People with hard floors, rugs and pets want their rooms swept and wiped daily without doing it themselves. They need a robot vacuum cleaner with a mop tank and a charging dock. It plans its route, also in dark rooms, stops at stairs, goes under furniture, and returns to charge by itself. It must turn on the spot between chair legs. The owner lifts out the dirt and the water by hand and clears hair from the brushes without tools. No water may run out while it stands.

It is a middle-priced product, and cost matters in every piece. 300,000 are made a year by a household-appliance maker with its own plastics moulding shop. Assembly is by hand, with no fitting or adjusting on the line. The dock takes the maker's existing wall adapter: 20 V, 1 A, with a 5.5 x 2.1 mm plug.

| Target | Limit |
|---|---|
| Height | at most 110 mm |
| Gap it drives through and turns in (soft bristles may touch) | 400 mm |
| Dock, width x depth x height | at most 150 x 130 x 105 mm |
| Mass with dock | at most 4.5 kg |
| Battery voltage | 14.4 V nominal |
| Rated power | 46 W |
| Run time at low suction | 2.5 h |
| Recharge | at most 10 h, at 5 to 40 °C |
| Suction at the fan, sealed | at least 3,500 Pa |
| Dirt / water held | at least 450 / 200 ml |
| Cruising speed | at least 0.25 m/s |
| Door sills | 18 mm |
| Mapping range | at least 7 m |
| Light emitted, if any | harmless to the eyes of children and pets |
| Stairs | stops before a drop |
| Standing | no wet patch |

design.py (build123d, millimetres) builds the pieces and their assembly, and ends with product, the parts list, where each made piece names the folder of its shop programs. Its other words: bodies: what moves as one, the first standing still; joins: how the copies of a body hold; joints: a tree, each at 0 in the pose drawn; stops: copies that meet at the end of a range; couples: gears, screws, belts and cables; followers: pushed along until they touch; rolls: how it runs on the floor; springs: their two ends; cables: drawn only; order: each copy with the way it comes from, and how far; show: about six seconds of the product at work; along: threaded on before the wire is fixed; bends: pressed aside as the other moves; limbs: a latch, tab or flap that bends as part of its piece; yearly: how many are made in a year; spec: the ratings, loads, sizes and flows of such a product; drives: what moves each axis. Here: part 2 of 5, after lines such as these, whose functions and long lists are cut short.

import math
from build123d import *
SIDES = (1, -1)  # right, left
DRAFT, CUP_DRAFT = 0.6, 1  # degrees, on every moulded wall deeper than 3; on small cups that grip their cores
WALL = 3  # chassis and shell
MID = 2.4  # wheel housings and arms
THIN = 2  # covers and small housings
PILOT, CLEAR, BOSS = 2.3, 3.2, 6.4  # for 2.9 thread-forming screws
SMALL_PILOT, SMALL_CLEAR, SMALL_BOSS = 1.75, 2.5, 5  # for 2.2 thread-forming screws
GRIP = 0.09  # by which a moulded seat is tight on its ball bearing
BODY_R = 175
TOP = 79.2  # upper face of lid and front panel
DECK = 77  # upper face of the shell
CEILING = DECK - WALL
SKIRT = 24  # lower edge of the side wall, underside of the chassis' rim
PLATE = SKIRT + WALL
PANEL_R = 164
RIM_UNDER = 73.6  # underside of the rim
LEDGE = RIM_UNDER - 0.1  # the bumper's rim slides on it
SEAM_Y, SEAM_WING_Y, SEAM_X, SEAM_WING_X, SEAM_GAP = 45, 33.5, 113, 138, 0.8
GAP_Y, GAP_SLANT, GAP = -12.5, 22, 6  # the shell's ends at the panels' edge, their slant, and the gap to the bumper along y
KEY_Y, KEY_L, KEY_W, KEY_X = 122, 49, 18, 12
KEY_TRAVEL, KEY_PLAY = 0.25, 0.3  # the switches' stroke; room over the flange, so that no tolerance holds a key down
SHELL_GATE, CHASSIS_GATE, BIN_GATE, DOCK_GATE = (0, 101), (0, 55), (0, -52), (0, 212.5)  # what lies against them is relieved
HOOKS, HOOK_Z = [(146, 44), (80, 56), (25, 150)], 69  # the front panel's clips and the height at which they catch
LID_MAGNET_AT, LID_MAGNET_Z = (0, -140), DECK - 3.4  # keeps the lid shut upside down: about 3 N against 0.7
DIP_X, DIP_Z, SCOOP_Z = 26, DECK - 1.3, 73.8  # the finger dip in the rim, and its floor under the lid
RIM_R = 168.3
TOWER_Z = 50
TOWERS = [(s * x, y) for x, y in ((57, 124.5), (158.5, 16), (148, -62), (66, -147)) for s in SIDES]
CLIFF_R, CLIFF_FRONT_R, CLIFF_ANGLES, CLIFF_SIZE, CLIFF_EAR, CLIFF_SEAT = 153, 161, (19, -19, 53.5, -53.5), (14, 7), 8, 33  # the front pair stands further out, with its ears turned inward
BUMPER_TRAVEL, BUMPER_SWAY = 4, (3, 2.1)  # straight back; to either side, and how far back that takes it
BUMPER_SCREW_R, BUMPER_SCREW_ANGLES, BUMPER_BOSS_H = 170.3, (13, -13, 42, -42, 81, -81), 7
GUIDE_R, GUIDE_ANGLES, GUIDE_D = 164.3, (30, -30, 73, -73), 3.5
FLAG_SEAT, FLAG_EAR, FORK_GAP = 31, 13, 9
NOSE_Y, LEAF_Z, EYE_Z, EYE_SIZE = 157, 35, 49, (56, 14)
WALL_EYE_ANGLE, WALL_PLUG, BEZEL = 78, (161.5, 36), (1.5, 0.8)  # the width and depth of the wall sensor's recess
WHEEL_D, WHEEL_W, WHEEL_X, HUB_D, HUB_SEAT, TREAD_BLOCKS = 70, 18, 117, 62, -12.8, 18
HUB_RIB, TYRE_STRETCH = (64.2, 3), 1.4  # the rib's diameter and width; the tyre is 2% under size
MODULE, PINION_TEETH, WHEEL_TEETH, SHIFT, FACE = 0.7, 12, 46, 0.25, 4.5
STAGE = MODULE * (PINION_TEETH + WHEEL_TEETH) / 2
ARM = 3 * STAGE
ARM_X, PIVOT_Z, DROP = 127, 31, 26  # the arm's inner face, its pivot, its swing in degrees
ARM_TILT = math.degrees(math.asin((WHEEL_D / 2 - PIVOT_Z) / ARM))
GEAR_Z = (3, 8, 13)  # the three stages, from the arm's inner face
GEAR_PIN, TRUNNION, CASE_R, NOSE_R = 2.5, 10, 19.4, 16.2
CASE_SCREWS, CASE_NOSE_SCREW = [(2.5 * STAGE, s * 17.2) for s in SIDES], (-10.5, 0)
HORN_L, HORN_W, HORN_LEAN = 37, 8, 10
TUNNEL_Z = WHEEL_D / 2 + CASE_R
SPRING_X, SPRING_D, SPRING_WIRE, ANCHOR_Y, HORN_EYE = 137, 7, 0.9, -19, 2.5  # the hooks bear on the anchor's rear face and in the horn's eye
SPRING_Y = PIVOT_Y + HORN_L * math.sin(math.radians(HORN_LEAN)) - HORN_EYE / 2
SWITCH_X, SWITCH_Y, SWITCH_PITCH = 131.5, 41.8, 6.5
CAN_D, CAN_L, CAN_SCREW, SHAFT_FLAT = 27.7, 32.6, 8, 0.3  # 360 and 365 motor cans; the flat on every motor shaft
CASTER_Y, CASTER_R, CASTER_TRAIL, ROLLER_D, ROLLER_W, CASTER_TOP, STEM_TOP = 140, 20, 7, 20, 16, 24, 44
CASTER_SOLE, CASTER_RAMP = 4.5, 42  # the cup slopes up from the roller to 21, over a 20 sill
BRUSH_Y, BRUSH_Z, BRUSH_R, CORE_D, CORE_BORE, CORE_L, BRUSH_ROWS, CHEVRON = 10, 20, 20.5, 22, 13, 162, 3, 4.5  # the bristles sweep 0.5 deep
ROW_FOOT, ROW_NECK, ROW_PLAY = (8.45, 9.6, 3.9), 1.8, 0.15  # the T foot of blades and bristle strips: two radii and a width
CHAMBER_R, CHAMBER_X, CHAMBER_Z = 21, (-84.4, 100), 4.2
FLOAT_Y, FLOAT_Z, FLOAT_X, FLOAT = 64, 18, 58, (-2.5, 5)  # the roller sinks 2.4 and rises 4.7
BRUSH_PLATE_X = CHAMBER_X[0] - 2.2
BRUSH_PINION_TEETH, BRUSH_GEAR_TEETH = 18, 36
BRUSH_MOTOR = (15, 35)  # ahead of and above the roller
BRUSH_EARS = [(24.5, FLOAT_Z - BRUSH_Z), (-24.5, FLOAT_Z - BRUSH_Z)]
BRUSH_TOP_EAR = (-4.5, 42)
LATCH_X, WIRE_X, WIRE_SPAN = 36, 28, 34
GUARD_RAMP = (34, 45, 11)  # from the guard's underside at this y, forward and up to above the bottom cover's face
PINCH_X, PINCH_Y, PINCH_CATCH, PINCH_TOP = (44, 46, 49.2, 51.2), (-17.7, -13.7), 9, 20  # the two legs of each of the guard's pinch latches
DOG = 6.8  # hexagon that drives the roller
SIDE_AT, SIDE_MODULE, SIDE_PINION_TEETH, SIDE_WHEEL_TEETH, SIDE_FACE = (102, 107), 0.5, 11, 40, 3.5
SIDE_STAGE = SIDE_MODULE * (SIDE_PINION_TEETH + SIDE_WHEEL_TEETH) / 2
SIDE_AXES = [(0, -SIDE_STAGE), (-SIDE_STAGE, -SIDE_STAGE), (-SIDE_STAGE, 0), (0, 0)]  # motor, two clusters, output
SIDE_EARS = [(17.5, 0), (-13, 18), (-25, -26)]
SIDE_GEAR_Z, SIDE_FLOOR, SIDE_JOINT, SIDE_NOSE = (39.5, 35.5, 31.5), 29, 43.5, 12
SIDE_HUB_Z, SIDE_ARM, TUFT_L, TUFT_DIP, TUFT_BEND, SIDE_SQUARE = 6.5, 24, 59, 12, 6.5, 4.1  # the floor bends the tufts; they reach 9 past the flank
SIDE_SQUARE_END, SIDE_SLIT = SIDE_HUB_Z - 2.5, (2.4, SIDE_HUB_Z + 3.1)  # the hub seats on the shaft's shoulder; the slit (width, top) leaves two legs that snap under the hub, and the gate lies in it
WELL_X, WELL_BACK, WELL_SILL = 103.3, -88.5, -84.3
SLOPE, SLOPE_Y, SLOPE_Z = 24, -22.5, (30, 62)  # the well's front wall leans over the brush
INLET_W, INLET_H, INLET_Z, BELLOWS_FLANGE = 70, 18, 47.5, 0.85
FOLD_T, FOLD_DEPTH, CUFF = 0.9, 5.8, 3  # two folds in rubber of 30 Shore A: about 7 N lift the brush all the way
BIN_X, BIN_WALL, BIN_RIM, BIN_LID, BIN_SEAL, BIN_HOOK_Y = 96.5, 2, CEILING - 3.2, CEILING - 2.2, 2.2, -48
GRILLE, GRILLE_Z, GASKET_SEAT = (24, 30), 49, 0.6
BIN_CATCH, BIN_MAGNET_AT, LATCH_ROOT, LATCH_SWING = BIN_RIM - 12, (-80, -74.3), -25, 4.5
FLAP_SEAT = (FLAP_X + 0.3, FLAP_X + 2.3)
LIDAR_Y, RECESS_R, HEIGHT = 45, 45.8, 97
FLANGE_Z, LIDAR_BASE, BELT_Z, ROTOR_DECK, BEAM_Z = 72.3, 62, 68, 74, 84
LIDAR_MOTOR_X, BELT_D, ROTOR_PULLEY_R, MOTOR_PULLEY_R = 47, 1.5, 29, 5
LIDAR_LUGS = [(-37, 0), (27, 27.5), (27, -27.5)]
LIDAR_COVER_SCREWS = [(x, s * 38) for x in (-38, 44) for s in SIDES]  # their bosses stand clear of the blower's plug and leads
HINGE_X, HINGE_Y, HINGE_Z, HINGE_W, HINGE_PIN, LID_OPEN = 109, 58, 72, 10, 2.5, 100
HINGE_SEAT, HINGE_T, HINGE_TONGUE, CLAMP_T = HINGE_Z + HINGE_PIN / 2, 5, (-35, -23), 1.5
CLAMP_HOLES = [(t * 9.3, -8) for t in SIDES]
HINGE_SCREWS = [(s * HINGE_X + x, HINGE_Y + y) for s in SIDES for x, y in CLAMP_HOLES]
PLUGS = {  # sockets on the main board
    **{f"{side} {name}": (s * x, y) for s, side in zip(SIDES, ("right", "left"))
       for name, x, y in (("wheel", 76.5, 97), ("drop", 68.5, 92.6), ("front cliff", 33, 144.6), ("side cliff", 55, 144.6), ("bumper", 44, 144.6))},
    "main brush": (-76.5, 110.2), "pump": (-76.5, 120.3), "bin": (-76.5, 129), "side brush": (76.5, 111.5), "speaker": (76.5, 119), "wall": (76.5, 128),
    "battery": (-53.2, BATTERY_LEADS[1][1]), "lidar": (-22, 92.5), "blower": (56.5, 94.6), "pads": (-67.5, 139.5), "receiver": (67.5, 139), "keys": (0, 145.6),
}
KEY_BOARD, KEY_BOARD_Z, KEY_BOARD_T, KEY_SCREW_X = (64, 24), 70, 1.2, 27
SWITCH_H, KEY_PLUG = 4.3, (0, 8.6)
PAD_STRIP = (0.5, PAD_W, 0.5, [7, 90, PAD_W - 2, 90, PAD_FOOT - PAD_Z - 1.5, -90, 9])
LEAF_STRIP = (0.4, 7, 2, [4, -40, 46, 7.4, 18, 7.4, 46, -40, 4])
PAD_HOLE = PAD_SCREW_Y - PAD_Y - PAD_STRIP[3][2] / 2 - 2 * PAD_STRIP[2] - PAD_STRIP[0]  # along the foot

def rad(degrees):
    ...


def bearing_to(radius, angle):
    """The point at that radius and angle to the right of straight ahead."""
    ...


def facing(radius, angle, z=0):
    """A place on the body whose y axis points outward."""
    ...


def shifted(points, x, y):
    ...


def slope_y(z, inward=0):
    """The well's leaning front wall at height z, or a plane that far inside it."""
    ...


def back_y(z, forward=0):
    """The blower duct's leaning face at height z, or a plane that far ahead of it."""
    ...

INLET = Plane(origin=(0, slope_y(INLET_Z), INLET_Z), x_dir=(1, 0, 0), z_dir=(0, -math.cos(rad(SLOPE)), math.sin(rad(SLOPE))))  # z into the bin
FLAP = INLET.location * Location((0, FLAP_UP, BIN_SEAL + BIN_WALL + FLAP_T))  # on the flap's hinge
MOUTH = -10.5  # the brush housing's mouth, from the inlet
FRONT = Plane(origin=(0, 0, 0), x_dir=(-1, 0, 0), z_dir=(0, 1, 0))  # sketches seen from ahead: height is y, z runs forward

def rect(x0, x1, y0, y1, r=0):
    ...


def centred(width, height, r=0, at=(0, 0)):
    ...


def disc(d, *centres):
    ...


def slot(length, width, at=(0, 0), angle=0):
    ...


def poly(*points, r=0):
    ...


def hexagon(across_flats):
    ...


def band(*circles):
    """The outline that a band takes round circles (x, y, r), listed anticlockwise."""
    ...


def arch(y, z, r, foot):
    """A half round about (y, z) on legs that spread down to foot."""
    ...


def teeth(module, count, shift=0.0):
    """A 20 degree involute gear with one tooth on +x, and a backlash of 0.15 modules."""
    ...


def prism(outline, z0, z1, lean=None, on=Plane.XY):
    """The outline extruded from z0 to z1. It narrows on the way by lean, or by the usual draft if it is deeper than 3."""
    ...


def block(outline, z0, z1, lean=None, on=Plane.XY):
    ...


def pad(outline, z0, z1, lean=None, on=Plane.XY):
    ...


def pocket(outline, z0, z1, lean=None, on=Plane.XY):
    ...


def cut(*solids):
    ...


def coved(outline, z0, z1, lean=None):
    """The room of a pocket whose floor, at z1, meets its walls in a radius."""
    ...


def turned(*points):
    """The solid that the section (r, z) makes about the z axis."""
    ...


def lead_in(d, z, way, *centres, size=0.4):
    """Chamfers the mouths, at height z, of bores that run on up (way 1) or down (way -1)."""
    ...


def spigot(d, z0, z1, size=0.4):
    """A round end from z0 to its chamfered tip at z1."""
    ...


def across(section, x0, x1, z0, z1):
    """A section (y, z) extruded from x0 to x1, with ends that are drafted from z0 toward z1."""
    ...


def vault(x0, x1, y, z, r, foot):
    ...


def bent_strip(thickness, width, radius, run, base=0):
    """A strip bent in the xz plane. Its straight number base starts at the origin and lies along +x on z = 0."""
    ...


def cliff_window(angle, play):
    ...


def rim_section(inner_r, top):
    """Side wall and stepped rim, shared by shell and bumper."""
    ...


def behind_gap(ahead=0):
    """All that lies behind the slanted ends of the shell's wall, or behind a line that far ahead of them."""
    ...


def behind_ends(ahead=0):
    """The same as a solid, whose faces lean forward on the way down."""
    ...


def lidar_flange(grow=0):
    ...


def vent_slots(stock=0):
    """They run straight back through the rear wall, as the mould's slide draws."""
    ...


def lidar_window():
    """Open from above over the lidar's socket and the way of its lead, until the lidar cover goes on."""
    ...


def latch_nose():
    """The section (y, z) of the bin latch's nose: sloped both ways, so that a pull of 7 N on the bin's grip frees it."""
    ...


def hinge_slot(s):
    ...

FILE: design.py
def make_upper_shell(vented=True):
    at_lidar = Location((0, LIDAR_Y))
    lugs, cover_screws = shifted(LIDAR_LUGS, 0, LIDAR_Y), shifted(LIDAR_COVER_SCREWS, 0, LIDAR_Y)
    step_r = PANEL_R - BUMPER_TRAVEL - 0.4
    with BuildPart() as shell:
        rear = behind_ends()
        add(Solid.revolve(rim_section(step_r - 1, DECK - 0.2), 360, Axis.Z) & rear)
        add(turned((0, CEILING), (step_r - WALL, CEILING), (step_r - WALL, RIM_UNDER), (step_r - 0.1, RIM_UNDER), (step_r - 0.1, DECK), (0, DECK)))
        ledge = disc(2 * RIM_R - 1) - disc(2 * (step_r - WALL)) - behind_gap(-3)
        pad(ledge, LEDGE - 2.2, LEDGE)
        add(block(ledge, LEDGE, RIM_UNDER) & rear)
        pad((disc(2 * step_r - 0.2) - disc(2 * (step_r - WALL))) - behind_gap(-3), LEDGE, RIM_UNDER)
        # finger dip under the lid's edge
        pad(rect(-DIP_X - 1, DIP_X + 1, -PANEL_R, -150), RIM_UNDER, CEILING)
        pad(rect(-DIP_X + 6, DIP_X - 6, -PANEL_R - 4, -PANEL_R + 8, 3), RIM_UNDER, SCOOP_Z - 1.9, 30)
        pocket(rect(-DIP_X, DIP_X, -182, -152, 7), DECK + 0.01, DIP_Z, 74)
        scoop = poly((-PANEL_R - 5.5, DIP_Z), (-PANEL_R - 1, SCOOP_Z), (-PANEL_R + 4, SCOOP_Z), (-PANEL_R + 6, DIP_Z))
        cut(block(scoop, -DIP_X, DIP_X, 0, Plane.YZ) & block(rect(-DIP_X + 6, DIP_X - 6, -180, -150), DIP_Z, SCOOP_Z - 0.1, 65))
        # lidar pocket and the recess for its cover
        pad(lidar_flange(2.4).moved(at_lidar), CEILING, FLANGE_Z - 2.2)
        pad(rect(-44.2, 65.2, -36.2, 36.2, 24.2).moved(at_lidar), FLANGE_Z - 2.2, LIDAR_BASE - 5)
        pocket(lidar_flange(0.6).moved(at_lidar), DECK, FLANGE_Z)
        pocket(rect(-42, 63, -34, 34, 22).moved(at_lidar), FLANGE_Z, LIDAR_BASE - 3)
        pad(disc(BOSS, *lugs), LIDAR_BASE - 3, LIDAR_BASE)
        pad(disc(BOSS, *lugs), LIDAR_BASE - 5, LIDAR_BASE - 8.5)
        pad(disc(BOSS, *cover_screws), FLANGE_Z - 2.2, FLANGE_Z - 9.5)
        pocket(disc(PILOT, *lugs), LIDAR_BASE, LIDAR_BASE - 8.5)
        pocket(disc(PILOT, *cover_screws), FLANGE_Z, FLANGE_Z - 8.3)
        pocket(disc(26, (LIDAR_MOTOR_X, LIDAR_Y)) + slot(20, 8, (LIDAR_MOTOR_X - 11, LIDAR_Y)), LIDAR_BASE - 5, LIDAR_BASE - 3)
        cut(lidar_window())
        # hinge seats
        pad([centred(30, 26, 2, (s * HINGE_X, HINGE_Y - 2.5)) for s in SIDES], CEILING, HINGE_SEAT - 4)
        pad(disc(SMALL_BOSS, *HINGE_SCREWS), HINGE_SEAT - 4, HINGE_SEAT - 7)
        pocket([centred(26, 22, 1, (s * HINGE_X, HINGE_Y - 2.5)) for s in SIDES], DECK, HINGE_SEAT)
        pocket([centred(18.6, HINGE_PIN + 0.1, at=(s * HINGE_X, HINGE_Y)) for s in SIDES], HINGE_SEAT, HINGE_SEAT - HINGE_PIN + 0.03)  # the clamp pinches the pin
        cut(*(hinge_slot(s) for s in SIDES))
        pocket(disc(SMALL_PILOT, *HINGE_SCREWS), HINGE_SEAT, HINGE_SEAT - 5.8)
        # screw bosses and ribs
        flank_towers, other_towers = TOWERS[2:4], TOWERS[:2] + TOWERS[4:]  # those on the flanks stay under the bumper's rim
        pad(disc(BOSS + 1.4, *other_towers), CEILING, LEDGE - 2.2)
        pad(disc(BOSS + 1.4, *flank_towers), LEDGE - 1, LEDGE - 2.2)
        pad(disc(BOSS + 0.4, *TOWERS), LEDGE - 2.2, TOWER_Z)
        pocket(disc(PILOT + 0.05, *other_towers), TOWER_Z, CEILING + 0.4)
        pocket(disc(PILOT + 0.05, *flank_towers), TOWER_Z, LEDGE - 1.5)
        pad([rect(x - 0.7, x + 0.7, -math.sqrt(step_r ** 2 - x ** 2) + 4, -100) for x in (-90, -62, 62, 90)] + [rect(s * 61, s * 120, -100.5, -99.1) for s in SIDES], CEILING, CEILING - 3)
        # lugs for the panel's clips, ribs that keep the drop switches on their pins, the seat of the lid's magnet
        pad([rect(s * (x + 0.9), s * (x + 2.7), y - 4, y + 4) for x, y in HOOKS for s in SIDES], CEILING, HOOK_Z)
        pad([centred(6, 1.8, at=(s * (SWITCH_X - 2.3), SWITCH_Y + 1.7)) for s in SIDES], CEILING, TUNNEL_Z + MID + 5.9)
        pad(disc(10, LID_MAGNET_AT), CEILING, LID_MAGNET_Z - THIN)
        pocket(disc(6.2, LID_MAGNET_AT), DECK, LID_MAGNET_Z)
        # bin opening with its latch, key opening with ledges that take a hard press, slots for the clips
        edge = WELL_BACK - 0.5
        opening = rect(-WELL_X - 0.5, WELL_X + 0.5, edge, slope_y(SLOPE_Z[1]) + 0.15, 2)
        opening += rect(LATCH_ROOT - 2, 11, edge - 6.4, edge - 2.9, 1.5) + rect(8, 11, edge - 4.5, edge + 1)
        keys = slot(KEY_L - 1, KEY_W - 1, (0, KEY_Y)) + centred(28, KEY_W + 5, at=(0, KEY_Y))
        pocket([opening, keys] + [centred(3.2, 8.6, at=(s * (x - 0.7), y)) for x, y in HOOKS for s in SIDES], CEILING, DECK)
        pocket(slot(KEY_L + 5, KEY_W + 5, (0, KEY_Y)), DECK, DECK - 2.1)
        add(block(poly((edge - 1, CEILING), *latch_nose(), (edge - 1, DECK)), -6, 6, 0, Plane.YZ))
        # windows through which a wheel module's spring and plug are reached with the shell on
        pocket([centred(10, 16, 2, (s * SPRING_X, ANCHOR_Y)) for s in SIDES] + [centred(16, 24, 2, shifted([PLUGS[f"{side} wheel"]], s * 1.5, 0)[0]) for s, side in zip(SIDES, ("right", "left"))], CEILING, DECK)
        if vented:
            cut(*vent_slots())
    return shell.part


def top_panel(way):
    """The outline ahead of the seam (way 1) or behind it (way -1)."""
    y, wing, middle = SEAM_Y + way * SEAM_GAP / 2, SEAM_WING_Y + way * SEAM_GAP / 2, (SEAM_X + SEAM_WING_X) / 2
    with BuildSketch() as outline:
        with BuildLine():
            Line((-SEAM_X, y), (SEAM_X, y))
            for s in SIDES:
                TangentArc((s * SEAM_X, y), (s * middle, (y + wing) / 2), tangent=(s, 0))
                TangentArc((s * SEAM_WING_X, wing), (s * middle, (y + wing) / 2), tangent=(-s, 0))
                Polyline((s * SEAM_WING_X, wing), (s * 200, wing), (s * 200, way * 200), (0, way * 200))
        make_face()
        Circle(PANEL_R, mode=Mode.INTERSECT)
        with Locations((0, LIDAR_Y)):
            Circle(RECESS_R, mode=Mode.SUBTRACT)
    return outline.sketch


def recess_bevel():
    return turned((0, TOP - 1.2), (RECESS_R - 0.4, TOP - 1.2), (RECESS_R + 4.4, TOP + 1.2), (0, TOP + 1.2)).moved(Location((0, LIDAR_Y)))


def make_lid():
    with BuildPart() as lid:
        pad(top_panel(-1), DECK, TOP)
        chamfer(lid.faces().sort_by(Axis.Z)[-1].edges(), 0.5)
        cut(recess_bevel())
        rear, front = (HINGE_Y + y for y in HINGE_TONGUE)  # seats that locate the hinges for welding
        pocket([rect(s * HINGE_X - HINGE_W / 2 - 0.1, s * HINGE_X + HINGE_W / 2 + 0.1, rear - 0.1, front + 0.1) for s in SIDES], DECK, DECK + 0.5)
        pocket(disc(12.2, LID_MAGNET_AT), DECK, DECK + 0.55)
        pocket(rect(-DIP_X + 6, DIP_X - 6, -PANEL_R - 5, -PANEL_R + 6, 4), DECK, DECK + 0.6, 60)  # for a fingertip
    return lid.part


def make_lid_keeper():
    with BuildPart() as keeper:
        pad(disc(12), 0, 0.5)
    return keeper.part


def make_front_panel():
    with BuildPart() as panel:
        pad(top_panel(1), DECK, TOP)
        chamfer(panel.faces().sort_by(Axis.Z)[-1].edges(), 0.6)
        cut(recess_bevel())
        pocket(slot(KEY_L + 0.4, KEY_W + 0.4, (0, KEY_Y)), DECK, TOP)
        pocket(disc(10, SHELL_GATE), DECK, DECK + 0.5)
        for x, y in HOOKS:
            for s in SIDES:
                hook = poly(*((s * (x + dx), z) for dx, z in ((-0.55, DECK), (0.7, DECK), (0.7, HOOK_Z - 0.05), (1.55, HOOK_Z - 0.05), (1.55, HOOK_Z - 0.45), (0.5, HOOK_Z - 2.4), (-0.4, HOOK_Z - 2.4))))
                add(block(hook, -y - 5, -y + 5, 0, Plane.XZ) & block(centred(20, 8, at=(s * x, y)), DECK, HOOK_Z - 3))
    return panel.part


def make_key_insert():
    button, flange = KEY_BOARD_Z + KEY_BOARD_T + SWITCH_H, DECK - KEY_PLAY
    with BuildPart() as keys:
        pad(slot(KEY_L, KEY_W), flange, TOP)
        chamfer(keys.faces().sort_by(Axis.Z)[-1].edges(), 0.4)
        pad(slot(KEY_L + 4, KEY_W + 4), flange - 1.2, flange)
        pocket(slot(KEY_L - 3.6, KEY_W - 3.6), flange - 1.2, DECK + 0.4)
        pad(disc(3, (KEY_X, 0), (-KEY_X, 0)), DECK + 0.4, button)
    return keys.part


def make_lid_hinge():
    under_lid, inner, stop = DECK - HINGE_Z, 15, HINGE_SEAT - HINGE_Z
    outer, swing = inner + HINGE_T, Location((0, 0), (0, 0, LID_OPEN))
    leg = rect(1 - outer, 0, stop - HINGE_T, stop).moved(swing)  # lies flat under the clamp when the lid is open
    neck = (disc(2 * outer) - disc(2 * inner)) & rect(-30, 10, -30, under_lid) & rect(-40, 40, stop - HINGE_T, 40).moved(swing)
    with BuildPart() as hinge:
        foot = poly((-38, under_lid), (-38, under_lid - THIN), (1 - outer, under_lid - 4.2), (-inner - 1, under_lid)) + rect(*HINGE_TONGUE, under_lid, under_lid + 0.5)
        pad(disc(7.8) + neck + leg + foot, -HINGE_W / 2, HINGE_W / 2)
        for s in SIDES:  # tight on a spring pin: 80 N mm each hold the lid at any angle
            pocket(disc(HINGE_PIN - 0.08), 0, s * HINGE_W / 2, -DRAFT)
            lead_in(HINGE_PIN - 0.08, s * HINGE_W / 2, -s, size=0.4)
    return hinge.part


def make_hinge_clamp():
    with BuildPart() as clamp:
        pad(rect(-12.85, 12.85, -13, 8.2, 1.5) - centred(HINGE_W + 1.2, 9.4, 1), 0, CLAMP_T)
        pocket(disc(SMALL_CLEAR, *CLAMP_HOLES), 0, CLAMP_T)
    return clamp.part


# ---------------------------------------------------------------- bumper

def eye_outline(grow=0):
    return centred(EYE_SIZE[0] + 2 * grow, EYE_SIZE[1] + 2 * grow, 4 + grow, (0, EYE_Z))


def wall_eye_outline(grow=0):
    return centred(18 + 2 * grow, 8 + 2 * grow, 3 + grow, (bearing_to(BODY_R - 2, WALL_EYE_ANGLE)[1], EYE_Z))


def wall_skin(out, into):
    """The side wall's cone, from out beyond its outer face to into beyond its inner one."""
    lean = 0.55
    return turned((BODY_R - 2.2 - into, SKIRT), (BODY_R + out, SKIRT), (BODY_R + out - lean, RIM_UNDER), (BODY_R - 2.2 - into - lean, RIM_UNDER))


def bezel_seat(play=0):
    """The recess in the bumper's outer face that takes the wall sensor's bezel, and with it any knock."""
    wide, deep = BEZEL
    return (wall_skin(0 if play else 1, deep - 2.2) & block(wall_eye_outline(wide - play), 160, 180, 0, Plane.YZ)).solid()


def make_bumper():
    bosses = [slot(6.6, SMALL_BOSS + 0.2, (0, 0.7), 90).moved(facing(BUMPER_SCREW_R, a)) for a in BUMPER_SCREW_ANGLES]
    with BuildPart() as bumper:
        add(Solid.revolve(rim_section(PANEL_R + 0.3, DECK - 0.2), 360, Axis.Z))
        cut(behind_ends(GAP))
        pad(bosses, SKIRT, SKIRT + BUMPER_BOSS_H, -DRAFT)
        pocket(disc(SMALL_PILOT, *(bearing_to(BUMPER_SCREW_R, a) for a in BUMPER_SCREW_ANGLES)), SKIRT, SKIRT + 5.5)
        pocket(eye_outline(), 160, 180, 0, FRONT)
        pocket(wall_eye_outline(), 160, 180, 0, Plane.YZ)
        cut(bezel_seat())
    return bumper.part


def make_bumper_strip():
    screws = [bearing_to(BUMPER_SCREW_R, a) for a in BUMPER_SCREW_ANGLES]
    guides = [bearing_to(GUIDE_R, a) for a in GUIDE_ANGLES]
    with BuildPart() as strip:
        outline = disc(2 * BODY_R - 1.6) - disc(2 * GUIDE_R - GUIDE_D - 0.4) - behind_gap(GAP + 3.5) - disc(2 * CASTER_R + 2, (0, CASTER_Y + BUMPER_TRAVEL))
        outline = outline - [cliff_window(a, 9) for a in CLIFF_ANGLES[:2]]  # clear of the front cliff sensors, also when pushed in
        pad(outline - [disc(2 * (GUIDE_R + BUMPER_TRAVEL)) & rect(s * 120, s * 165, 62, 104) for s in SIDES], SKIRT - THIN - 0.1, SKIRT - 0.1)
        pad(disc(SMALL_BOSS, *screws), SKIRT - 0.1, SKIRT)
        pad(disc(GUIDE_D, *guides), SKIRT - 0.1, PLATE + 0.4)
        pad([centred(1.4, 3, at=at) for at in guides[:2]], PLATE + 0.4, FLAG_SEAT + 5)
        pocket(disc(SMALL_CLEAR, *screws), SKIRT - THIN - 0.1, SKIRT)
    return strip.part


def make_infrared_window():
    with BuildPart() as window:
        add(wall_skin(0, 0.1) & block(eye_outline(-0.1), 160, 180, 0, FRONT))
        add(wall_skin(-2.22, 1.2) & block(eye_outline(2), 160, 180, 0, FRONT))
    return window.part


def make_bumper_spring():
    with BuildPart() as leaf:
        add(bent_strip(*LEAF_STRIP, base=2))
        pocket(disc(SMALL_CLEAR, (LEAF_STRIP[3][4] / 2, 0)), -1, 1)
    return leaf.part


def make_charging_pad():
    thickness, _, radius, run = PAD_STRIP
    with BuildPart() as contact:
        add(bent_strip(*PAD_STRIP, base=1))
        pocket(disc(SMALL_CLEAR, (run[2] + 2 * radius + thickness + PAD_HOLE, 0)), 5, 15, 0)
    return contact.part


# ---------------------------------------------------------------- gears and drive wheels

def gear_web(module, count, hub_d, z0, z1):
    """Cores out both faces of a gear between its hub and its rim."""
    ring, depth = disc(module * (count - 2.5) - 4.6) - disc(hub_d), (z1 - z0 - THIN) / 2
    pocket(ring, z0, z0 + depth)
    pocket(ring, z1, z1 - depth)


def beyond_flat(shaft):
    return rect(shaft / 2 - SHAFT_FLAT, shaft, -shaft, shaft)


def pinion(module, count, length, shaft):
    with BuildPart() as gear:
        pad(teeth(module, count, SHIFT), 0, length, 0)
        pocket(disc(shaft - 0.04) - beyond_flat(shaft), 0, length, 0)
        for z, way in ((0, 1), (length, -1)):
            lead_in(shaft - 0.04, z, way, size=SHAFT_FLAT)
    return gear.part


def cluster(module, count, small_count, face, pin):
    with BuildPart() as gear:
        pad(teeth(module, count, -SHIFT), 0, face, 0)
        gear_web(module, count, module * (small_count + 3), 0, face)
        pad(teeth(module, small_count, SHIFT), face, 2 * face + 0.8, 0)
        pocket(disc(pin + 0.1), 0, 2 * face + 0.8, 0)
    return gear.part


def make_motor_pinion():
    return pinion(MODULE, PINION_TEETH, FACE + 0.8, 2.3)


def make_wheel_cluster_gear():
    return cluster(MODULE, WHEEL_TEETH, PINION_TEETH, FACE, GEAR_PIN)


def make_wheel_output_gear():
    with BuildPart() as gear:
        pad(teeth(MODULE, WHEEL_TEETH, -SHIFT), 0, FACE, 0)
        gear_web(MODULE, WHEEL_TEETH, 9.5, 0, FACE)
        pad(disc(6.7), 0, -5.3)
        pocket(disc(4.35), -5.3, FACE, 0)
        lead_in(4.35, -5.3, 1)
    return gear.part


def case_outline(wall=0):
    return band((0, 0, NOSE_R - wall), (STAGE, 0, CASE_R - wall)) + slot(2 * (STAGE + CASE_R - wall), 2 * (CASE_R - wall), (2 * STAGE, 0))


def make_wheel_arm():
    """Carries the motor on the pivot and the wheel's bushes at the far end; z points outward."""
    pins, axle = [(STAGE, 0), (2 * STAGE, 0)], (ARM, 0)
    with BuildPart() as arm:
        pad(case_outline() + disc(SMALL_BOSS + 0.6, *CASE_SCREWS), 0, MID)
        pad(disc(2 * NOSE_R) - disc(CAN_D + 0.3), 0, -24)
        pad(disc(13.4, axle), 0, -10)
        pad(disc(13.4, axle), MID, GEAR_Z[1] - 0.5)
        pad(disc(6, pins[0]), MID, GEAR_Z[0] - 0.15)
        pad(disc(6, pins[1]), MID, GEAR_Z[1] - 0.15)
        pad(disc(SMALL_BOSS, CASE_NOSE_SCREW), MID, 9)
        pocket(disc(8.91, axle), -10, -5, 0)  # seats for sintered bushes 5 x 9 x 5
        pocket(disc(8.91, axle), GEAR_Z[1] - 0.5, GEAR_Z[1] - 5.5, 0)
        lead_in(8.91, -10, 1, axle)
        lead_in(8.91, GEAR_Z[1] - 0.5, -1, axle)
        pocket(disc(7.4, axle), -5, GEAR_Z[1] - 5.5)
        pocket(disc(GEAR_PIN + 0.04, *pins), 10, 1, 0)
        pocket(disc(SMALL_PILOT, CASE_NOSE_SCREW), 9, 3)
        pocket([disc(10.1), disc(2.8, (0, CAN_SCREW), (0, -CAN_SCREW)), disc(SMALL_CLEAR, *CASE_SCREWS)], 0, MID)  # face of a 360 motor
    return arm.part


def horn_swing():
    return Location((0, 0), (0, 0, ARM_TILT - 90 - HORN_LEAN))


def under_horn_tip():
    """Leaves of the horn's tip only a tab 3 thick, which the spring's hook goes round."""
    return block(rect(HORN_L - 4, HORN_L + 6, -5, 5).moved(horn_swing()), MID, 8, CUP_DRAFT)


def gear_case():
    """The gearbox's deep half, with the outer trunnion and the horn that the spring pulls."""
    low, high = 9, GEAR_Z[2] + FACE + 0.6
    pins = [(STAGE, 0), (2 * STAGE, 0)]
    swing = horn_swing()
    deep = lambda wall: band((STAGE, 0, 8.4 - wall), (2 * STAGE, 0, CASE_R - 0.1 - wall)) + slot(STAGE + 2 * (CASE_R - 0.1 - wall), 2 * (CASE_R - 0.1 - wall), (2.5 * STAGE, 0))
    with BuildPart() as case:
        pad(case_outline() + slot(HORN_L + HORN_W, HORN_W, (HORN_L / 2, 0)).moved(swing), MID, low + THIN, CUP_DRAFT)
        pad(deep(0) + disc(SMALL_BOSS + 0.4, *CASE_SCREWS), MID, high + THIN, CUP_DRAFT)
        pad(disc(TRUNNION), low + THIN, 17)
        cut(coved(case_outline(1.8), MID, low, CUP_DRAFT).cut(*prism(disc(SMALL_BOSS - 0.3, *CASE_SCREWS), MID, low + 1, -CUP_DRAFT)))
        cut(coved(deep(1.8), MID, high, CUP_DRAFT).cut(*prism(disc(SMALL_BOSS - 0.2, *CASE_SCREWS), MID, high + 1, -CUP_DRAFT)))
        pocket(slot(HORN_L - NOSE_R - 6.2, HORN_W - 3.6, ((HORN_L + NOSE_R) / 2 - 2.9, 0)).moved(swing), MID, low)
        cut(under_horn_tip())
        pocket(disc(6), low, 15)
        pad(disc(6, pins[0]), high, GEAR_Z[0] + 2 * FACE + 0.95)
        pad(disc(6, pins[1]), high, GEAR_Z[1] + 2 * FACE + 0.95)
        pocket(disc(GEAR_PIN + 0.04, *pins), 10, high + 1, 0)
        pocket(disc(SMALL_PILOT, *CASE_SCREWS), MID, MID + 8)
        pocket(disc(SMALL_CLEAR, CASE_NOSE_SCREW), low, low + THIN)
        pocket(disc(HORN_EYE, (HORN_L, 0)).moved(swing), low - 1, low + THIN)
    return case.part


def make_right_gear_case():
    return gear_case()


def make_left_gear_case():
    with BuildPart() as case:
        add(gear_case())
        mirror(about=Plane.XZ, mode=Mode.REPLACE)
    return case.part


def make_motor_cap():
    """Covers the encoder and carries the inner trunnion. The plug goes out through the window, and its leads slip through the slit into the trunnion."""
    with BuildPart() as cap:
        pad(disc(CAN_D + 4), -24.2, -42, CUP_DRAFT)
        pad(disc(TRUNNION), -42, -47)
        pocket(disc(CAN_D + 0.6), -24.2, 2.8 - CAN_L, CUP_DRAFT)
        pocket(disc(CAN_D - 0.09), 2.8 - CAN_L, -CAN_L)
        pocket(disc(CAN_D - 1.4), -CAN_L, -40, CUP_DRAFT)
        lead_in(CAN_D + 0.6, -24.2, -1, size=0.3)
        lead_in(CAN_D - 0.09, 2.8 - CAN_L, -1, size=0.24)
        pocket(disc(6) + rect(-7, 0, -1.3, 1.3) + rect(-11.8, -6.2, -3.8, 3.8, 0.8), -47, -40)
    return cap.part


def tyre_keys(play=0):
    return [rect(HUB_D / 2 - 1.5, HUB_D / 2 + 0.9 + play, -1.2 - play, 1.2 + play).moved(Location((0, 0), (0, 0, a))) for a in range(0, 360, 60)]


def make_wheel_hub():
    """A rib round its middle keeps the tyre on; a driver reaches the gear case's screws through the web."""
    inner, middle, outer = (WHEEL_X + k * WHEEL_W / 2 - ARM_X for k in (-1, 0, 1))
    with BuildPart() as hub:
        for face in (inner, outer):
            pad(disc(HUB_D + 0.2), middle, face, CUP_DRAFT)
            pad(tyre_keys(), middle, face, CUP_DRAFT)
            pad(disc(HUB_RIB[0]), middle, middle + math.copysign(HUB_RIB[1] / 2, face - middle), 3)
        cut(coved(disc(HUB_D - 4.2), outer, inner + 3.4, CUP_DRAFT))
        pocket(disc(HUB_D - 5), inner, inner + 1.2)
        pad(disc(11), inner + 3.4, -10.2, CUP_DRAFT)
        pad([rect(4, HUB_D / 2 - 1.5, -0.7, 0.7).moved(Location((0, 0), (0, 0, a))) for a in range(30, 360, 60)], inner + 3.4, inner + 6.4, CUP_DRAFT)
        pocket(disc(7, *(bearing_to(math.dist(CASE_SCREWS[0], (ARM, 0)), a) for a in range(90, 450, 120))), inner + 1.2, inner + 3.4)
        pocket(disc(5.55), inner, HUB_SEAT, 0)
        lead_in(5.55, inner + 1.2, 1, size=0.3)
        pocket(disc(6.3), -10.2, HUB_SEAT, CUP_DRAFT)
    return hub.part


def make_tyre():
    inner, middle, outer = (WHEEL_X + k * WHEEL_W / 2 - ARM_X for k in (-1, 0, 1))
    pitch = 360 / TREAD_BLOCKS
    groove = poly((WHEEL_D / 2 - 1.8, -1.8), (WHEEL_D / 2 + 1, -3), (WHEEL_D / 2 + 1, 3), (WHEEL_D / 2 - 1.8, 1.8))
    with BuildPart() as tyre:
        pad(disc(WHEEL_D) - disc(HUB_D + 0.2 - TYRE_STRETCH) - tyre_keys(0.02), inner, outer, 0)
        pocket(disc(HUB_RIB[0] - TYRE_STRETCH), middle - HUB_RIB[1] / 2, middle + HUB_RIB[1] / 2)
        for start, face in ((0, inner), (pitch / 2, outer)):
            pocket([groove.moved(Location((0, 0), (0, 0, start + k * pitch))) for k in range(TREAD_BLOCKS)], face, middle, 0)
    return tyre.part


AXLE = [(4, -19), (4, -17.8), (2.8, -17.8), (2.8, -10.2), (2.48, -10.2), (2.48, 7.7), (2.2, 7.7), (2.2, 17), (1.8, 17.4)]  # (r, z)


def make_wheel_axle():
    with BuildPart() as axle:
        add(turned((0, AXLE[0][1]), *AXLE, (0, AXLE[-1][1])))
    return axle.part


def make_suspension_spring():
    with BuildPart() as spring:
        pad(disc(SPRING_D) - disc(SPRING_D - 2 * SPRING_WIRE), 0, SPRING_Y - ANCHOR_Y, 0)
    return spring.part


# ---------------------------------------------------------------- caster

def caster_pin_hole(s):
    """Grips the roller's pin in the cheek, and lets it in through the rim."""
    axle = (-CASTER_TRAIL, ROLLER_D / 2)
    return block(disc(2.96, axle), s * 7, s * 13, 0, Plane.YZ) + block(disc(3.4, axle), s * 13, s * 40, 0, Plane.YZ)


def caster_skid(lift=0):
    """The cup's underside, which slopes up all round and, ahead, runs on from the roller's face."""
    return block(rect(-11, 11, -16, 2, 3), CASTER_SOLE + lift, CASTER_TOP + 8, CASTER_RAMP - 90)


def make_caster_cup():
    cheek, rear, front = ROLLER_W / 2 + 0.55, -CASTER_TRAIL - ROLLER_D / 2 - 0.7, 4.5
    with BuildPart() as cup:
        add(block(disc(2 * CASTER_R + 0.3), CASTER_SOLE, CASTER_TOP) & caster_skid())
        hollow = disc(2 * CASTER_R - 3.4) - rect(-cheek - 2.1, cheek + 2.1, -30, front + 1.8)
        cut(block(hollow, CASTER_TOP, CASTER_SOLE) & caster_skid(2.6))
        pad(disc(10.6), CASTER_TOP, CASTER_TOP + 6)
        pocket(rect(-cheek, cheek, rear, front) & disc(2 * CASTER_R - 2.6), CASTER_SOLE, CASTER_TOP - THIN)
        cut(*(caster_pin_hole(s) for s in SIDES))
        pocket(disc(5.15), CASTER_TOP - THIN, CASTER_TOP + 6, 0)
        lead_in(5.15, CASTER_TOP - THIN, 1, size=0.3)
    return cup.part


def make_caster_roller():
    half, r = ROLLER_W / 2, ROLLER_D / 2
    with BuildPart() as roller:
        with BuildSketch(Plane.XZ):
            with BuildLine():
                Polyline((r - 1.8, -half), (0, -half), (0, half), (r - 1.8, half))
                ThreePointArc((r - 1.8, half), (r, 0), (r - 1.8, -half))
            make_face()
        revolve()
        for s in SIDES:
            pocket(disc(ROLLER_D - 6.6) - disc(6.6), s * half, s * 1)
        pocket(disc(3.15), -half, half, 0)
    return roller.part


STEM = [(4, CASTER_TOP - THIN - 1), (4, CASTER_TOP - THIN), (2.6, CASTER_TOP - THIN), (2.6, CASTER_TOP + 6), (2.46, CASTER_TOP + 6), (2.46, STEM_TOP - 0.3), (2.16, STEM_TOP)]  # (r, z)
STEM_GROOVE = (4, STEM_TOP - 2.05, STEM_TOP - 1.3)  # for an E-clip DIN 6799 4


def make_caster_stem():
    with BuildPart() as stem:
        add(turned((0, STEM[0][1]), *STEM, (0, STEM_TOP)))
        pocket(disc(8) - disc(STEM_GROOVE[0]), *STEM_GROOVE[1:])
    return stem.part


# ---------------------------------------------------------------- main brush

def brush_cluster_at():
    """The cluster gear's pin, one stage from the roller and one from the motor, in the gear plate's sketch."""
    motor, near = Vector(-BRUSH_MOTOR[0], BRUSH_MOTOR[1]), MODULE * (BRUSH_PINION_TEETH + BRUSH_GEAR_TEETH) / 2
    swing = math.degrees(math.acos((near ** 2 + motor.length ** 2 - STAGE ** 2) / (2 * near * motor.length)))
    at = motor.normalized().rotate(Axis.Z, -swing) * near
    return at.X, at.Y


BRUSH_PLATE = Plane(origin=(BRUSH_PLATE_X, BRUSH_Y, BRUSH_Z), x_dir=(0, -1, 0), z_dir=(-1, 0, 0))  # x rearward, y up, z outward
BRUSH_MOTOR_AT, BRUSH_CLUSTER_AT, BRUSH_TOP_SCREW = (-BRUSH_MOTOR[0], BRUSH_MOTOR[1]), brush_cluster_at(), (-BRUSH_TOP_EAR[0], BRUSH_TOP_EAR[1])
BRUSH_MOTOR_SCREWS = [(BRUSH_MOTOR_AT[0] + s * CAN_SCREW * math.cos(rad(45)), BRUSH_MOTOR_AT[1] + s * CAN_SCREW * math.sin(rad(45))) for s in SIDES]
BRUSH_GEAR_Z = (2.7, 7.7)  # output stage, motor stage


def on_inlet(along, out):
    """A point (y, z) from the inlet's middle: along the leaning wall and out of it toward the bin."""
    point = INLET.from_local_coords((0, along, out))
    return point.Y, point.Z


def pinch_lug(s, rear):
    return rect(s * (PINCH_X[3] + 0.2), s * (PINCH_X[3] + 5.2), rear, BRUSH_Y - CHAMBER_R - 1)

def make_brush_housing():
    left, right = CHAMBER_X
    outer_r, half = CHAMBER_R + 2.2, INLET_H / 2
    with BuildPart() as housing:
        add(vault(left - 2.2, right + 2.2, BRUSH_Y, BRUSH_Z, outer_r, FLOAT_Z))
        spread = arch(BRUSH_Y, BRUSH_Z, outer_r, FLOAT_Z).bounding_box().size.X / 2
        pad(rect(left - 2.2, right + 2.2, BRUSH_Y - spread, BRUSH_Y + spread), FLOAT_Z, CHAMBER_Z)
        # spout to the bin
        chin_y, chin_z = on_inlet(-half - 3.5, MOUTH)
        hood = poly((chin_y - 0.05, chin_z - 3), (chin_y, chin_z), on_inlet(half + 2.4, MOUTH), on_inlet(half + 2.4, MOUTH - CUFF), (BRUSH_Y + 10.5, BRUSH_Z + 20.5), (BRUSH_Y, BRUSH_Z + 5))
        add(across(hood, -INLET_W / 2 - 2.6, INLET_W / 2 + 2.6, BRUSH_Z, 70))
        cut(vault(left, right, BRUSH_Y, BRUSH_Z, CHAMBER_R - 0.1, CHAMBER_Z - 1))
        throat = poly(on_inlet(-half, MOUTH + 1), on_inlet(half, MOUTH + 1), on_inlet(half, MOUTH - CUFF - 0.2), (BRUSH_Y + 9, BRUSH_Z + 18.5), (BRUSH_Y, BRUSH_Z + 5), on_inlet(-half, MOUTH - 6))
        cut(across(throat, -INLET_W / 2 - 0.2, INLET_W / 2 + 0.2, BRUSH_Z, 70))
        # arms with their pivot bars, ledges for the guard's latches, bosses for the gearbox
        pad([rect(s * FLOAT_X - 6, s * FLOAT_X + 6, BRUSH_Y + CHAMBER_R + 1, FLOAT_Y) for s in SIDES], FLOAT_Z - 1.5, FLOAT_Z + 1.5)
        for s in SIDES:
            pad(disc(5, (FLOAT_Y, FLOAT_Z)), s * FLOAT_X - 12, s * FLOAT_X + 12, 0, Plane.YZ)
        pad([rect(s * LATCH_X - 7, s * LATCH_X + 7, BRUSH_Y + CHAMBER_R + 1, BRUSH_Y + outer_r + 1.3) for s in SIDES], FLOAT_Z - 1.5, FLOAT_Z + 1.5)
        pad([pinch_lug(s, PINCH_Y[0]) for s in SIDES], PINCH_CATCH, PINCH_CATCH - 2.5)
        pad([pinch_lug(s, BRUSH_Y - outer_r - 0.3) for s in SIDES], PINCH_CATCH, FLOAT_Z + 1)
        pad(disc(BOSS, *BRUSH_EARS), 0, -11.5, 0, BRUSH_PLATE)
        pocket(disc(PILOT, *BRUSH_EARS), 0, -9.6, on=BRUSH_PLATE)
        pocket(disc(20.2), 0.5, -3, 0, BRUSH_PLATE)
    return housing.part


def brush_case_lobes(wall):
    gear, big, motor = (0, 0, 16 - wall), (*BRUSH_CLUSTER_AT, CASE_R - wall), (*BRUSH_MOTOR_AT, 14.6 - wall)
    return band(gear, big), band(big, motor)


def brush_case_outline(wall=0):
    lower, upper = brush_case_lobes(wall)
    return lower + upper


def brush_case_flange():
    ears = [band((*ear, 4), (0, 0, 9)) for ear in BRUSH_EARS] + [band((*BRUSH_TOP_SCREW, 4), (*BRUSH_CLUSTER_AT, 10))]
    return brush_case_outline() + ears


def make_brush_gear_plate():
    with BuildPart() as plate:
        pad(brush_case_flange(), 0, 2.2)
        pad(disc(20), 0, -3.8)
        pad(disc(BOSS, BRUSH_TOP_SCREW), 0, -11)
        pad(disc(6, BRUSH_CLUSTER_AT), 2.2, BRUSH_GEAR_Z[0] - 0.45)
        pocket(disc(16 - GRIP), 2.2, -2.8, 0)  # a 688-2RS bearing is pressed in to the shoulder
        lead_in(16 - GRIP, 2.2, -1)
        pocket(disc(13.5), -2.8, -3.8)
        pocket([disc(10.1, BRUSH_MOTOR_AT), disc(2.8, *BRUSH_MOTOR_SCREWS), disc(CLEAR, *BRUSH_EARS)], 0, 2.2)  # face of a 365 motor
        pocket(disc(GEAR_PIN + 0.04, BRUSH_CLUSTER_AT), 0, 3)
        pocket(disc(PILOT, BRUSH_TOP_SCREW), 2.2, -9.6)
    return plate.part


def make_brush_gear_cover():
    inside = BRUSH_GEAR_Z[1] + FACE + 0.7
    with BuildPart() as cover:
        pad(brush_case_flange(), 2.2, 2.2 + THIN)
        pad(brush_case_outline(0.3), 2.2 + THIN, inside + THIN, CUP_DRAFT)
        cut(*(coved(lobe, 2.2, inside, CUP_DRAFT) for lobe in brush_case_lobes(THIN)))
        pad(disc(6, BRUSH_CLUSTER_AT), inside, inside - 0.55)
        pocket(disc(GEAR_PIN + 0.04, BRUSH_CLUSTER_AT), inside - 0.55, inside + 1.15)
        pocket(disc(CLEAR, *BRUSH_EARS, BRUSH_TOP_SCREW), 2.2, 2.2 + THIN)
    return cover.part


def make_brush_cluster_gear():
    return cluster(MODULE, WHEEL_TEETH, BRUSH_PINION_TEETH, FACE, GEAR_PIN)


def make_brush_drive_gear():
    low = BRUSH_GEAR_Z[0]
    with BuildPart() as gear:
        pad(teeth(MODULE, BRUSH_GEAR_TEETH, -SHIFT), low, low + FACE, 0)
        gear_web(MODULE, BRUSH_GEAR_TEETH, 9.6, low, low + FACE)
        pad(disc(9.4), low, 2.2)
        spigot(8.08, 2.2, -3.8, 0.3)
        pad(hexagon(DOG), -3.8, -10.9)
        pocket(disc(3.6), low + FACE, -8.5)
    return gear.part


def row_foot(play=0):
    """The T by which a blade or bristle strip lies in the core; it stands along +x."""
    low, high, width = ROW_FOOT
    return rect(low - play, high + play, -width / 2 - play, width / 2 + play) + rect(high, CORE_D / 2 + 0.2, -ROW_NECK / 2 - play, ROW_NECK / 2 + play)


def core_section():
    return disc(CORE_D) - hexagon(CORE_BORE) - [row_foot(ROW_PLAY).moved(Location((0, 0), (0, 0, 30 + k * 180 / BRUSH_ROWS))) for k in range(2 * BRUSH_ROWS)]


def make_roller_core():
    """An extruded profile with six T slots, which the end plugs close."""
    with BuildPart() as core:
        pad(core_section(), -CORE_L / 2, CORE_L / 2, 0)
    return core.part


def make_roller_end():
    """Plugs the core: a hexagon socket for the drive, and behind it a hole for the idle end's pin."""
    with BuildPart() as end:
        pad(disc(CORE_D + 2), 0, 1.5)
        pad(hexagon(CORE_BORE - 0.05), 0, -8)
        pad(disc(7), -8, -13)
        pocket(hexagon(DOG + 0.25), 1.5, -6)
        pocket(disc(2.96), -6, -13, 0)
        lead_in(2.96, -6, -1, size=0.3)
    return end.part


ROW_L, ROW_TIP = CORE_L - 0.4, BRUSH_R + 0.5
ROW_LEANS = [(-ROW_L / 2, CHEVRON), (0, -CHEVRON), (ROW_L / 2, CHEVRON)]  # along the row: how far its tip stands to one side


def chevron_row(thickness, tip_r):
    """One row of the roller: a straight foot, and a tip that runs in a shallow V along z, with notches for the guard's wires."""
    root, t = CORE_D / 2 + 0.2, thickness / 2
    with BuildPart() as row:
        loft([poly((root, -ROW_NECK / 2), (ROW_TIP, lean - t), (ROW_TIP, lean + t), (root, ROW_NECK / 2)).face().moved(Location((0, 0, z))) for z, lean in ROW_LEANS], ruled=True)
        add(block(disc(2 * tip_r), -CORE_L, CORE_L, 0), mode=Mode.INTERSECT)
        pad(row_foot(), -ROW_L / 2, ROW_L / 2, 0)
        for s in SIDES:
            pocket(disc(50) - disc(2 * BRUSH_R - 5), s * WIRE_X - 1.5, s * WIRE_X + 1.5)
    return row.part


def make_roller_blade():
    return chevron_row(1.8, BRUSH_R - 0.5)


def make_bristle_strip():
    return chevron_row(3, BRUSH_R)


def make_roller_cap():
    """The idle end's bearing holder, shaped to the chamber; z points outward."""
    outline = lambda r: arch(0, 0, r, CHAMBER_Z - BRUSH_Z + CHAMBER_R - 0.25 - r)
    with BuildPart() as cap:
        pad(outline(CHAMBER_R - 0.25), 7, 0)
        cut(coved(outline(CHAMBER_R - 2.1) - disc(10), 7, THIN, CUP_DRAFT))
        pocket(disc(5.94), 0, 4, 0)  # seat for a sintered bush 3 x 6 x 4
        lead_in(5.94, 0, 1)
        pocket(disc(4), 4, 7, CUP_DRAFT)
    return cap.part


HOOK_Y, HOOK_W, HOOK_WINDOW, HOOK_CATCH = BRUSH_Y + CHAMBER_R + 3.7, 10, 2.6, FLOAT_Z + 1.55  # the guard's front hooks


def guard_window(s):
    return rect(s * LATCH_X - HOOK_W / 2, s * LATCH_X + HOOK_W / 2, HOOK_Y - HOOK_WINDOW, HOOK_Y)


def pinch_slab(s, x0, x1, top):
    return block(rect(s * x0, s * x1, *PINCH_Y), CHAMBER_Z, top)


def make_brush_guard():
    """Hooks on at the front and latches at the rear; 4 N on the two tabs, toward each other, free it."""
    left, right = CHAMBER_X
    under, catch, barb = CHAMBER_Z - THIN, HOOK_CATCH, PINCH_CATCH + 0.05
    foot_y, tip_y, tip_z = GUARD_RAMP
    fixed_in, fixed_out, free_in, free_out = PINCH_X
    with BuildPart() as guard:
        rear = PINCH_Y[0]
        section = poly((rear + 1.2, under), (foot_y, under), (tip_y, tip_z), (tip_y, tip_z + 0.8), (tip_y - 1.9, tip_z + 0.8), (foot_y - 0.6, CHAMBER_Z), (rear, CHAMBER_Z), (rear, under + 1.2))
        pad(section, left - 2, right + 2, 0, Plane.YZ)
        finger_room = [rect(s * fixed_out, s * (free_out + 15), rear - 1, PINCH_Y[1] + 0.4) for s in SIDES]
        pocket([rect(-CORE_L / 2 - 1, CORE_L / 2 + 1, BRUSH_Y - 13.5, BRUSH_Y + 13.5, 2), *finger_room], under, CHAMBER_Z)
        pocket([guard_window(s) for s in SIDES], under, CHAMBER_Z + 2, 0)
        pad(rect(CORE_L / 2 + 9.2, CORE_L / 2 + 11.2, BRUSH_Y - 14, BRUSH_Y + 14), CHAMBER_Z, CHAMBER_Z + 3)  # holds the roller's cap
        pad([rect(x, x + 1.5, BRUSH_Y - 10, BRUSH_Y + 10) for x in (left + 0.2, right - 1.7)], CHAMBER_Z, CHAMBER_Z + 2.5)  # locate it between the end walls
        for s in SIDES:
            skid = poly((BRUSH_Y - 14, under), (BRUSH_Y - 3, 0), (BRUSH_Y + 3, 0), (BRUSH_Y + 14, under))  # the unit rides on the floor on these
            pad(skid, s * (CORE_L / 2 + 1.6), s * (CORE_L / 2 + 4), 0, Plane.YZ)
            hook = poly(*((HOOK_Y + dy, z) for dy, z in ((0, CHAMBER_Z + 0.4), (1.8, CHAMBER_Z + 0.4), (1.6, catch + 3.5), (0.4, catch + 3.5), (-1, catch + 0.6), (-1, catch), (-0.17, catch))))
            add(across(hook, s * LATCH_X - HOOK_W / 2, s * LATCH_X + HOOK_W / 2, CHAMBER_Z, catch + 4))
            loop = [(fixed_in, CHAMBER_Z), (fixed_in + 0.2, PINCH_TOP - 1), (fixed_in + 1.2, PINCH_TOP), (free_out - 1.2, PINCH_TOP), (free_out - 0.2, PINCH_TOP - 1), (free_out, barb + 3.5),
                    (free_out + 1, barb + 0.6), (free_out + 1, barb), (free_out + 0.06, barb), (free_out, CHAMBER_Z), (free_in, CHAMBER_Z),
                    (free_in - 0.16, PINCH_TOP - 2.8), (free_in - 1, PINCH_TOP - THIN), (fixed_out + 1, PINCH_TOP - THIN), (fixed_out + 0.16, PINCH_TOP - 2.8), (fixed_out, CHAMBER_Z)]
            add(block(poly(*((s * x, z) for x, z in loop)), 0, 30, 0, Plane.XZ) & pinch_slab(s, fixed_in - 1, free_out + 2, PINCH_TOP + 1))
            pad(rect(s * free_in, s * free_out, rear - 5, PINCH_Y[1]), under, CHAMBER_Z)  # the tab
        pocket(disc(WIRE_D + 0.1, *[(s * WIRE_X, BRUSH_Y + t * WIRE_SPAN / 2) for s in SIDES for t in SIDES]), under, CHAMBER_Z)
    return guard.part


WIRE_D, WIRE_R, WIRE_LEG = 1.2, 1.2, 1.9


def make_guard_wire():
    half = WIRE_SPAN / 2
    with BuildPart() as wire:
        with BuildLine(Plane.XZ) as path:
            FilletPolyline((-half, WIRE_R + WIRE_LEG), (-half, 0), (half, 0), (half, WIRE_R + WIRE_LEG), radius=WIRE_R)
        with BuildSketch(Plane(origin=(-half, 0, WIRE_R + WIRE_LEG))):
            Circle(WIRE_D / 2)
        sweep(path=path.line)
    return wire.part


LIP_OUTLINE = (CORE_L, 4)


def make_guard_lip():
    with BuildPart() as lip:
        pad(centred(*LIP_OUTLINE, 1), 0, -2)
    return lip.part


def inlet_edge(grow):
    return centred(INLET_W + 2 * grow, INLET_H + 2 * grow, 2.5 + grow)


def inlet_ring(outer, inner):
    return inlet_edge(outer) - inlet_edge(inner)


FOLDS = [-WALL - 0.1 + k * (MOUTH + WALL + 0.1 + FOLD_T) / 3 for k in range(4)]  # the faces of the bellows' four flanks that look toward the bin


def make_bellows():
    """Buttons into the well's wall; its cuff is glued into the floating housing's mouth. z points into the bin."""
    with BuildPart() as bellows:
        pad(inlet_ring(4.5, 0.6), 0, BELLOWS_FLANGE)
        pad(inlet_ring(1.5, 0.6), 0, FOLDS[0], 0)
        for z, bore in zip(FOLDS, (0.6, 0, 0, -1.2)):
            pad(inlet_ring(FOLD_DEPTH, bore), z, z - FOLD_T)
        for z0, z1, outer in zip(FOLDS, FOLDS[1:], (FOLD_DEPTH, FOLD_T, FOLD_DEPTH)):
            pad(inlet_ring(outer, outer - FOLD_T), z0 - FOLD_T, z1)
        pad(inlet_ring(-0.2, -1.2), MOUTH, MOUTH - CUFF)
    return bellows.part


def make_inlet_gasket():
    with BuildPart() as gasket:
        pad(inlet_ring(4.5, 0.9), 0, 2)
    return gasket.part


# ---------------------------------------------------------------- side brush

def side_case_outline(wall=0):
    return band(*((x, y, 13.2 - wall) for x, y in SIDE_AXES[::-1]))


def side_case_flange():
    middle = (-SIDE_STAGE / 2, -SIDE_STAGE / 2)
    return side_case_outline() + [band((*ear, 4), (*middle, 9)) for ear in SIDE_EARS]


def make_side_gearbox():
    floor = SIDE_FLOOR + THIN
    with BuildPart() as box:
        pad(side_case_flange(), SIDE_JOINT - THIN, SIDE_JOINT)
        pad(side_case_outline(0.3), SIDE_JOINT - THIN, SIDE_FLOOR, CUP_DRAFT)
        pad(disc(14.2), SIDE_FLOOR, SIDE_NOSE)
        pocket(side_case_outline(THIN), SIDE_JOINT, floor, CUP_DRAFT)
        pad(disc(3.9, SIDE_AXES[1]), floor, SIDE_GEAR_Z[1] - 0.45)
        pad(disc(4.4, *SIDE_AXES[1:3]), SIDE_FLOOR, SIDE_FLOOR - 1.9)
        pocket(disc(10.6), floor, floor - 5, CUP_DRAFT)
        pocket(disc(9.91), floor - 5, floor - 10, 0)  # seat for a sintered bush 6 x 10 x 10
        lead_in(9.91, floor - 5, -1, size=0.25)
        pocket(disc(8.6), floor - 10, SIDE_NOSE + THIN, CUP_DRAFT)
        pocket(disc(6.4), SIDE_NOSE + THIN, SIDE_NOSE)
        pocket(disc(1.54, *SIDE_AXES[1:3]), SIDE_JOINT, SIDE_FLOOR - 0.6, 0)
        pocket(disc(CLEAR, *SIDE_EARS), SIDE_JOINT - THIN, SIDE_JOINT)
    return box.part


SIDE_MOTOR_SCREWS = [(SIDE_AXES[0][0], SIDE_AXES[0][1] + s * 8.5) for s in SIDES]


def make_side_gearbox_lid():
    with BuildPart() as lid:
        pad(side_case_flange(), SIDE_JOINT, SIDE_JOINT + THIN)
        pad(disc(3.9, SIDE_AXES[1]), SIDE_JOINT, SIDE_GEAR_Z[0] + SIDE_FACE + 0.15)
        pad(disc(3.9, SIDE_AXES[2]), SIDE_JOINT, SIDE_GEAR_Z[1] + SIDE_FACE + 0.15)
        pocket(disc(1.54, *SIDE_AXES[1:3]), SIDE_GEAR_Z[1], SIDE_JOINT + 1, 0)
        pocket([disc(6.1, SIDE_AXES[0]), disc(2.2, *SIDE_MOTOR_SCREWS), disc(CLEAR, *SIDE_EARS)], SIDE_JOINT, SIDE_JOINT + THIN)  # face of a 500 motor
    return lid.part


def make_side_pinion():
    return pinion(SIDE_MODULE, SIDE_PINION_TEETH, SIDE_FACE + 0.5, 2)


def make_side_cluster_gear():
    return cluster(SIDE_MODULE, SIDE_WHEEL_TEETH, SIDE_PINION_TEETH, SIDE_FACE, 1.5)


def make_side_output_gear():
    low, shoulder = SIDE_GEAR_Z[2], SIDE_NOSE - 0.4
    with BuildPart() as gear:
        pad(teeth(SIDE_MODULE, SIDE_WHEEL_TEETH, -SHIFT), low, low + SIDE_FACE, 0)
        pad(disc(9), low, low - 0.4)
        pad(disc(5.97), low - 0.4, shoulder)
        pad(centred(SIDE_SQUARE, SIDE_SQUARE), shoulder, SIDE_SQUARE_END)
        barb = [(1.4, -0.5), (1.95, -0.5), (2.35, -1.1), (2.35, -1.5), (1.9, -2.4), (1.4, -2.4)]  # sloped both ways: it strips from the mould, and a pull of 15 N frees the hub
        for s in SIDES:
            add(block(poly(*((s * x, SIDE_HUB_Z + z) for x, z in barb)), -1.6, 1.6, 0, Plane.XZ))
        pocket(rect(-SIDE_SLIT[0] / 2, SIDE_SLIT[0] / 2, -3, 3), SIDE_SQUARE_END, SIDE_SLIT[1])
        pocket(disc(3), low + SIDE_FACE, shoulder + 4)
    return gear.part


def tuft_place(angle):
    """Where a tuft leaves its arm; z runs along the tuft."""
    return Location((0, 0, SIDE_HUB_Z), (0, 0, angle)) * Location((SIDE_ARM, 0, -0.2), (0, 90 + TUFT_DIP, 0))


def make_side_brush_hub(drilled=True):
    with BuildPart() as hub:
        pad(disc(20), SIDE_HUB_Z, SIDE_HUB_Z + 2.5, 20)
        pad(disc(20), SIDE_HUB_Z, SIDE_HUB_Z - 3, 20)
        pad(disc(8.4), SIDE_HUB_Z + 2.5, SIDE_NOSE - 0.4)
        for angle in range(0, 360, 120):
            pad(disc(4.8), 7, SIDE_ARM, 0, Plane(Location((0, 0, SIDE_HUB_Z), (0, 0, angle)) * Plane.YZ.location))
        pocket(disc(15), SIDE_HUB_Z - 3, SIDE_HUB_Z - 0.5)
        pocket(centred(SIDE_SQUARE + 0.15, SIDE_SQUARE + 0.15), SIDE_NOSE - 0.4, SIDE_HUB_Z - 0.5)  # the square carries the torque, and its legs snap under this hole
        if drilled:  # for the tufts
            for angle in range(0, 360, 120):
                pocket(disc(2), 1, -4, 0, Plane(tuft_place(angle)))
    return hub.part


def make_bristle_tuft():
    with BuildPart() as tuft:
        pad(disc(1.92), -3.9, 1, 0)
        for share in (0, 1 / 3, 2 / 3, 1):
            with BuildSketch(Plane((-TUFT_BEND * share ** 2 * (3 - share) / 2, 0, 1 + share * (TUFT_L - 2)))):
                Ellipse(0.85 - 0.1 * share, 0.9 + 3 * share)
        loft()
    return tuft.part


# ---------------------------------------------------------------- bin, blower duct and tank

def bin_section(wall, z0, z1):
    low, high = SLOPE_Z
    front = lambda z: slope_y(z, BIN_SEAL + wall)
    return poly((back_y(z0, BIN_SEAL + wall), z0), (front(low) - 0.2, z0), (front(low), low), (front(high), high), (front(high) + 0.12, z1), (back_y(z1, BIN_SEAL + wall), z1))


def bin_rim(inset=0):
    return rect(-BIN_X - 2 + inset, BIN_X + 2 - inset, back_y(BIN_RIM, BIN_SEAL) - 1.4 + inset, slope_y(SLOPE_Z[1], BIN_SEAL) + 1.5 - inset, max(2.5 - inset, 0.6))


def grille_windows():
    return [centred(*GRILLE, 2, (k * (GRILLE[0] + 2.5), GRILLE_Z)) for k in (-1.5, -0.5, 0.5, 1.5)]


def flap_seats(behind, ahead):
    """The plan of the two saddles for the flap's pins, and of the lid's ribs that close them."""
    return [rect(s * FLAP_SEAT[0], s * FLAP_SEAT[1], FLAP.position.Y - behind, FLAP.position.Y + ahead) for s in SIDES]
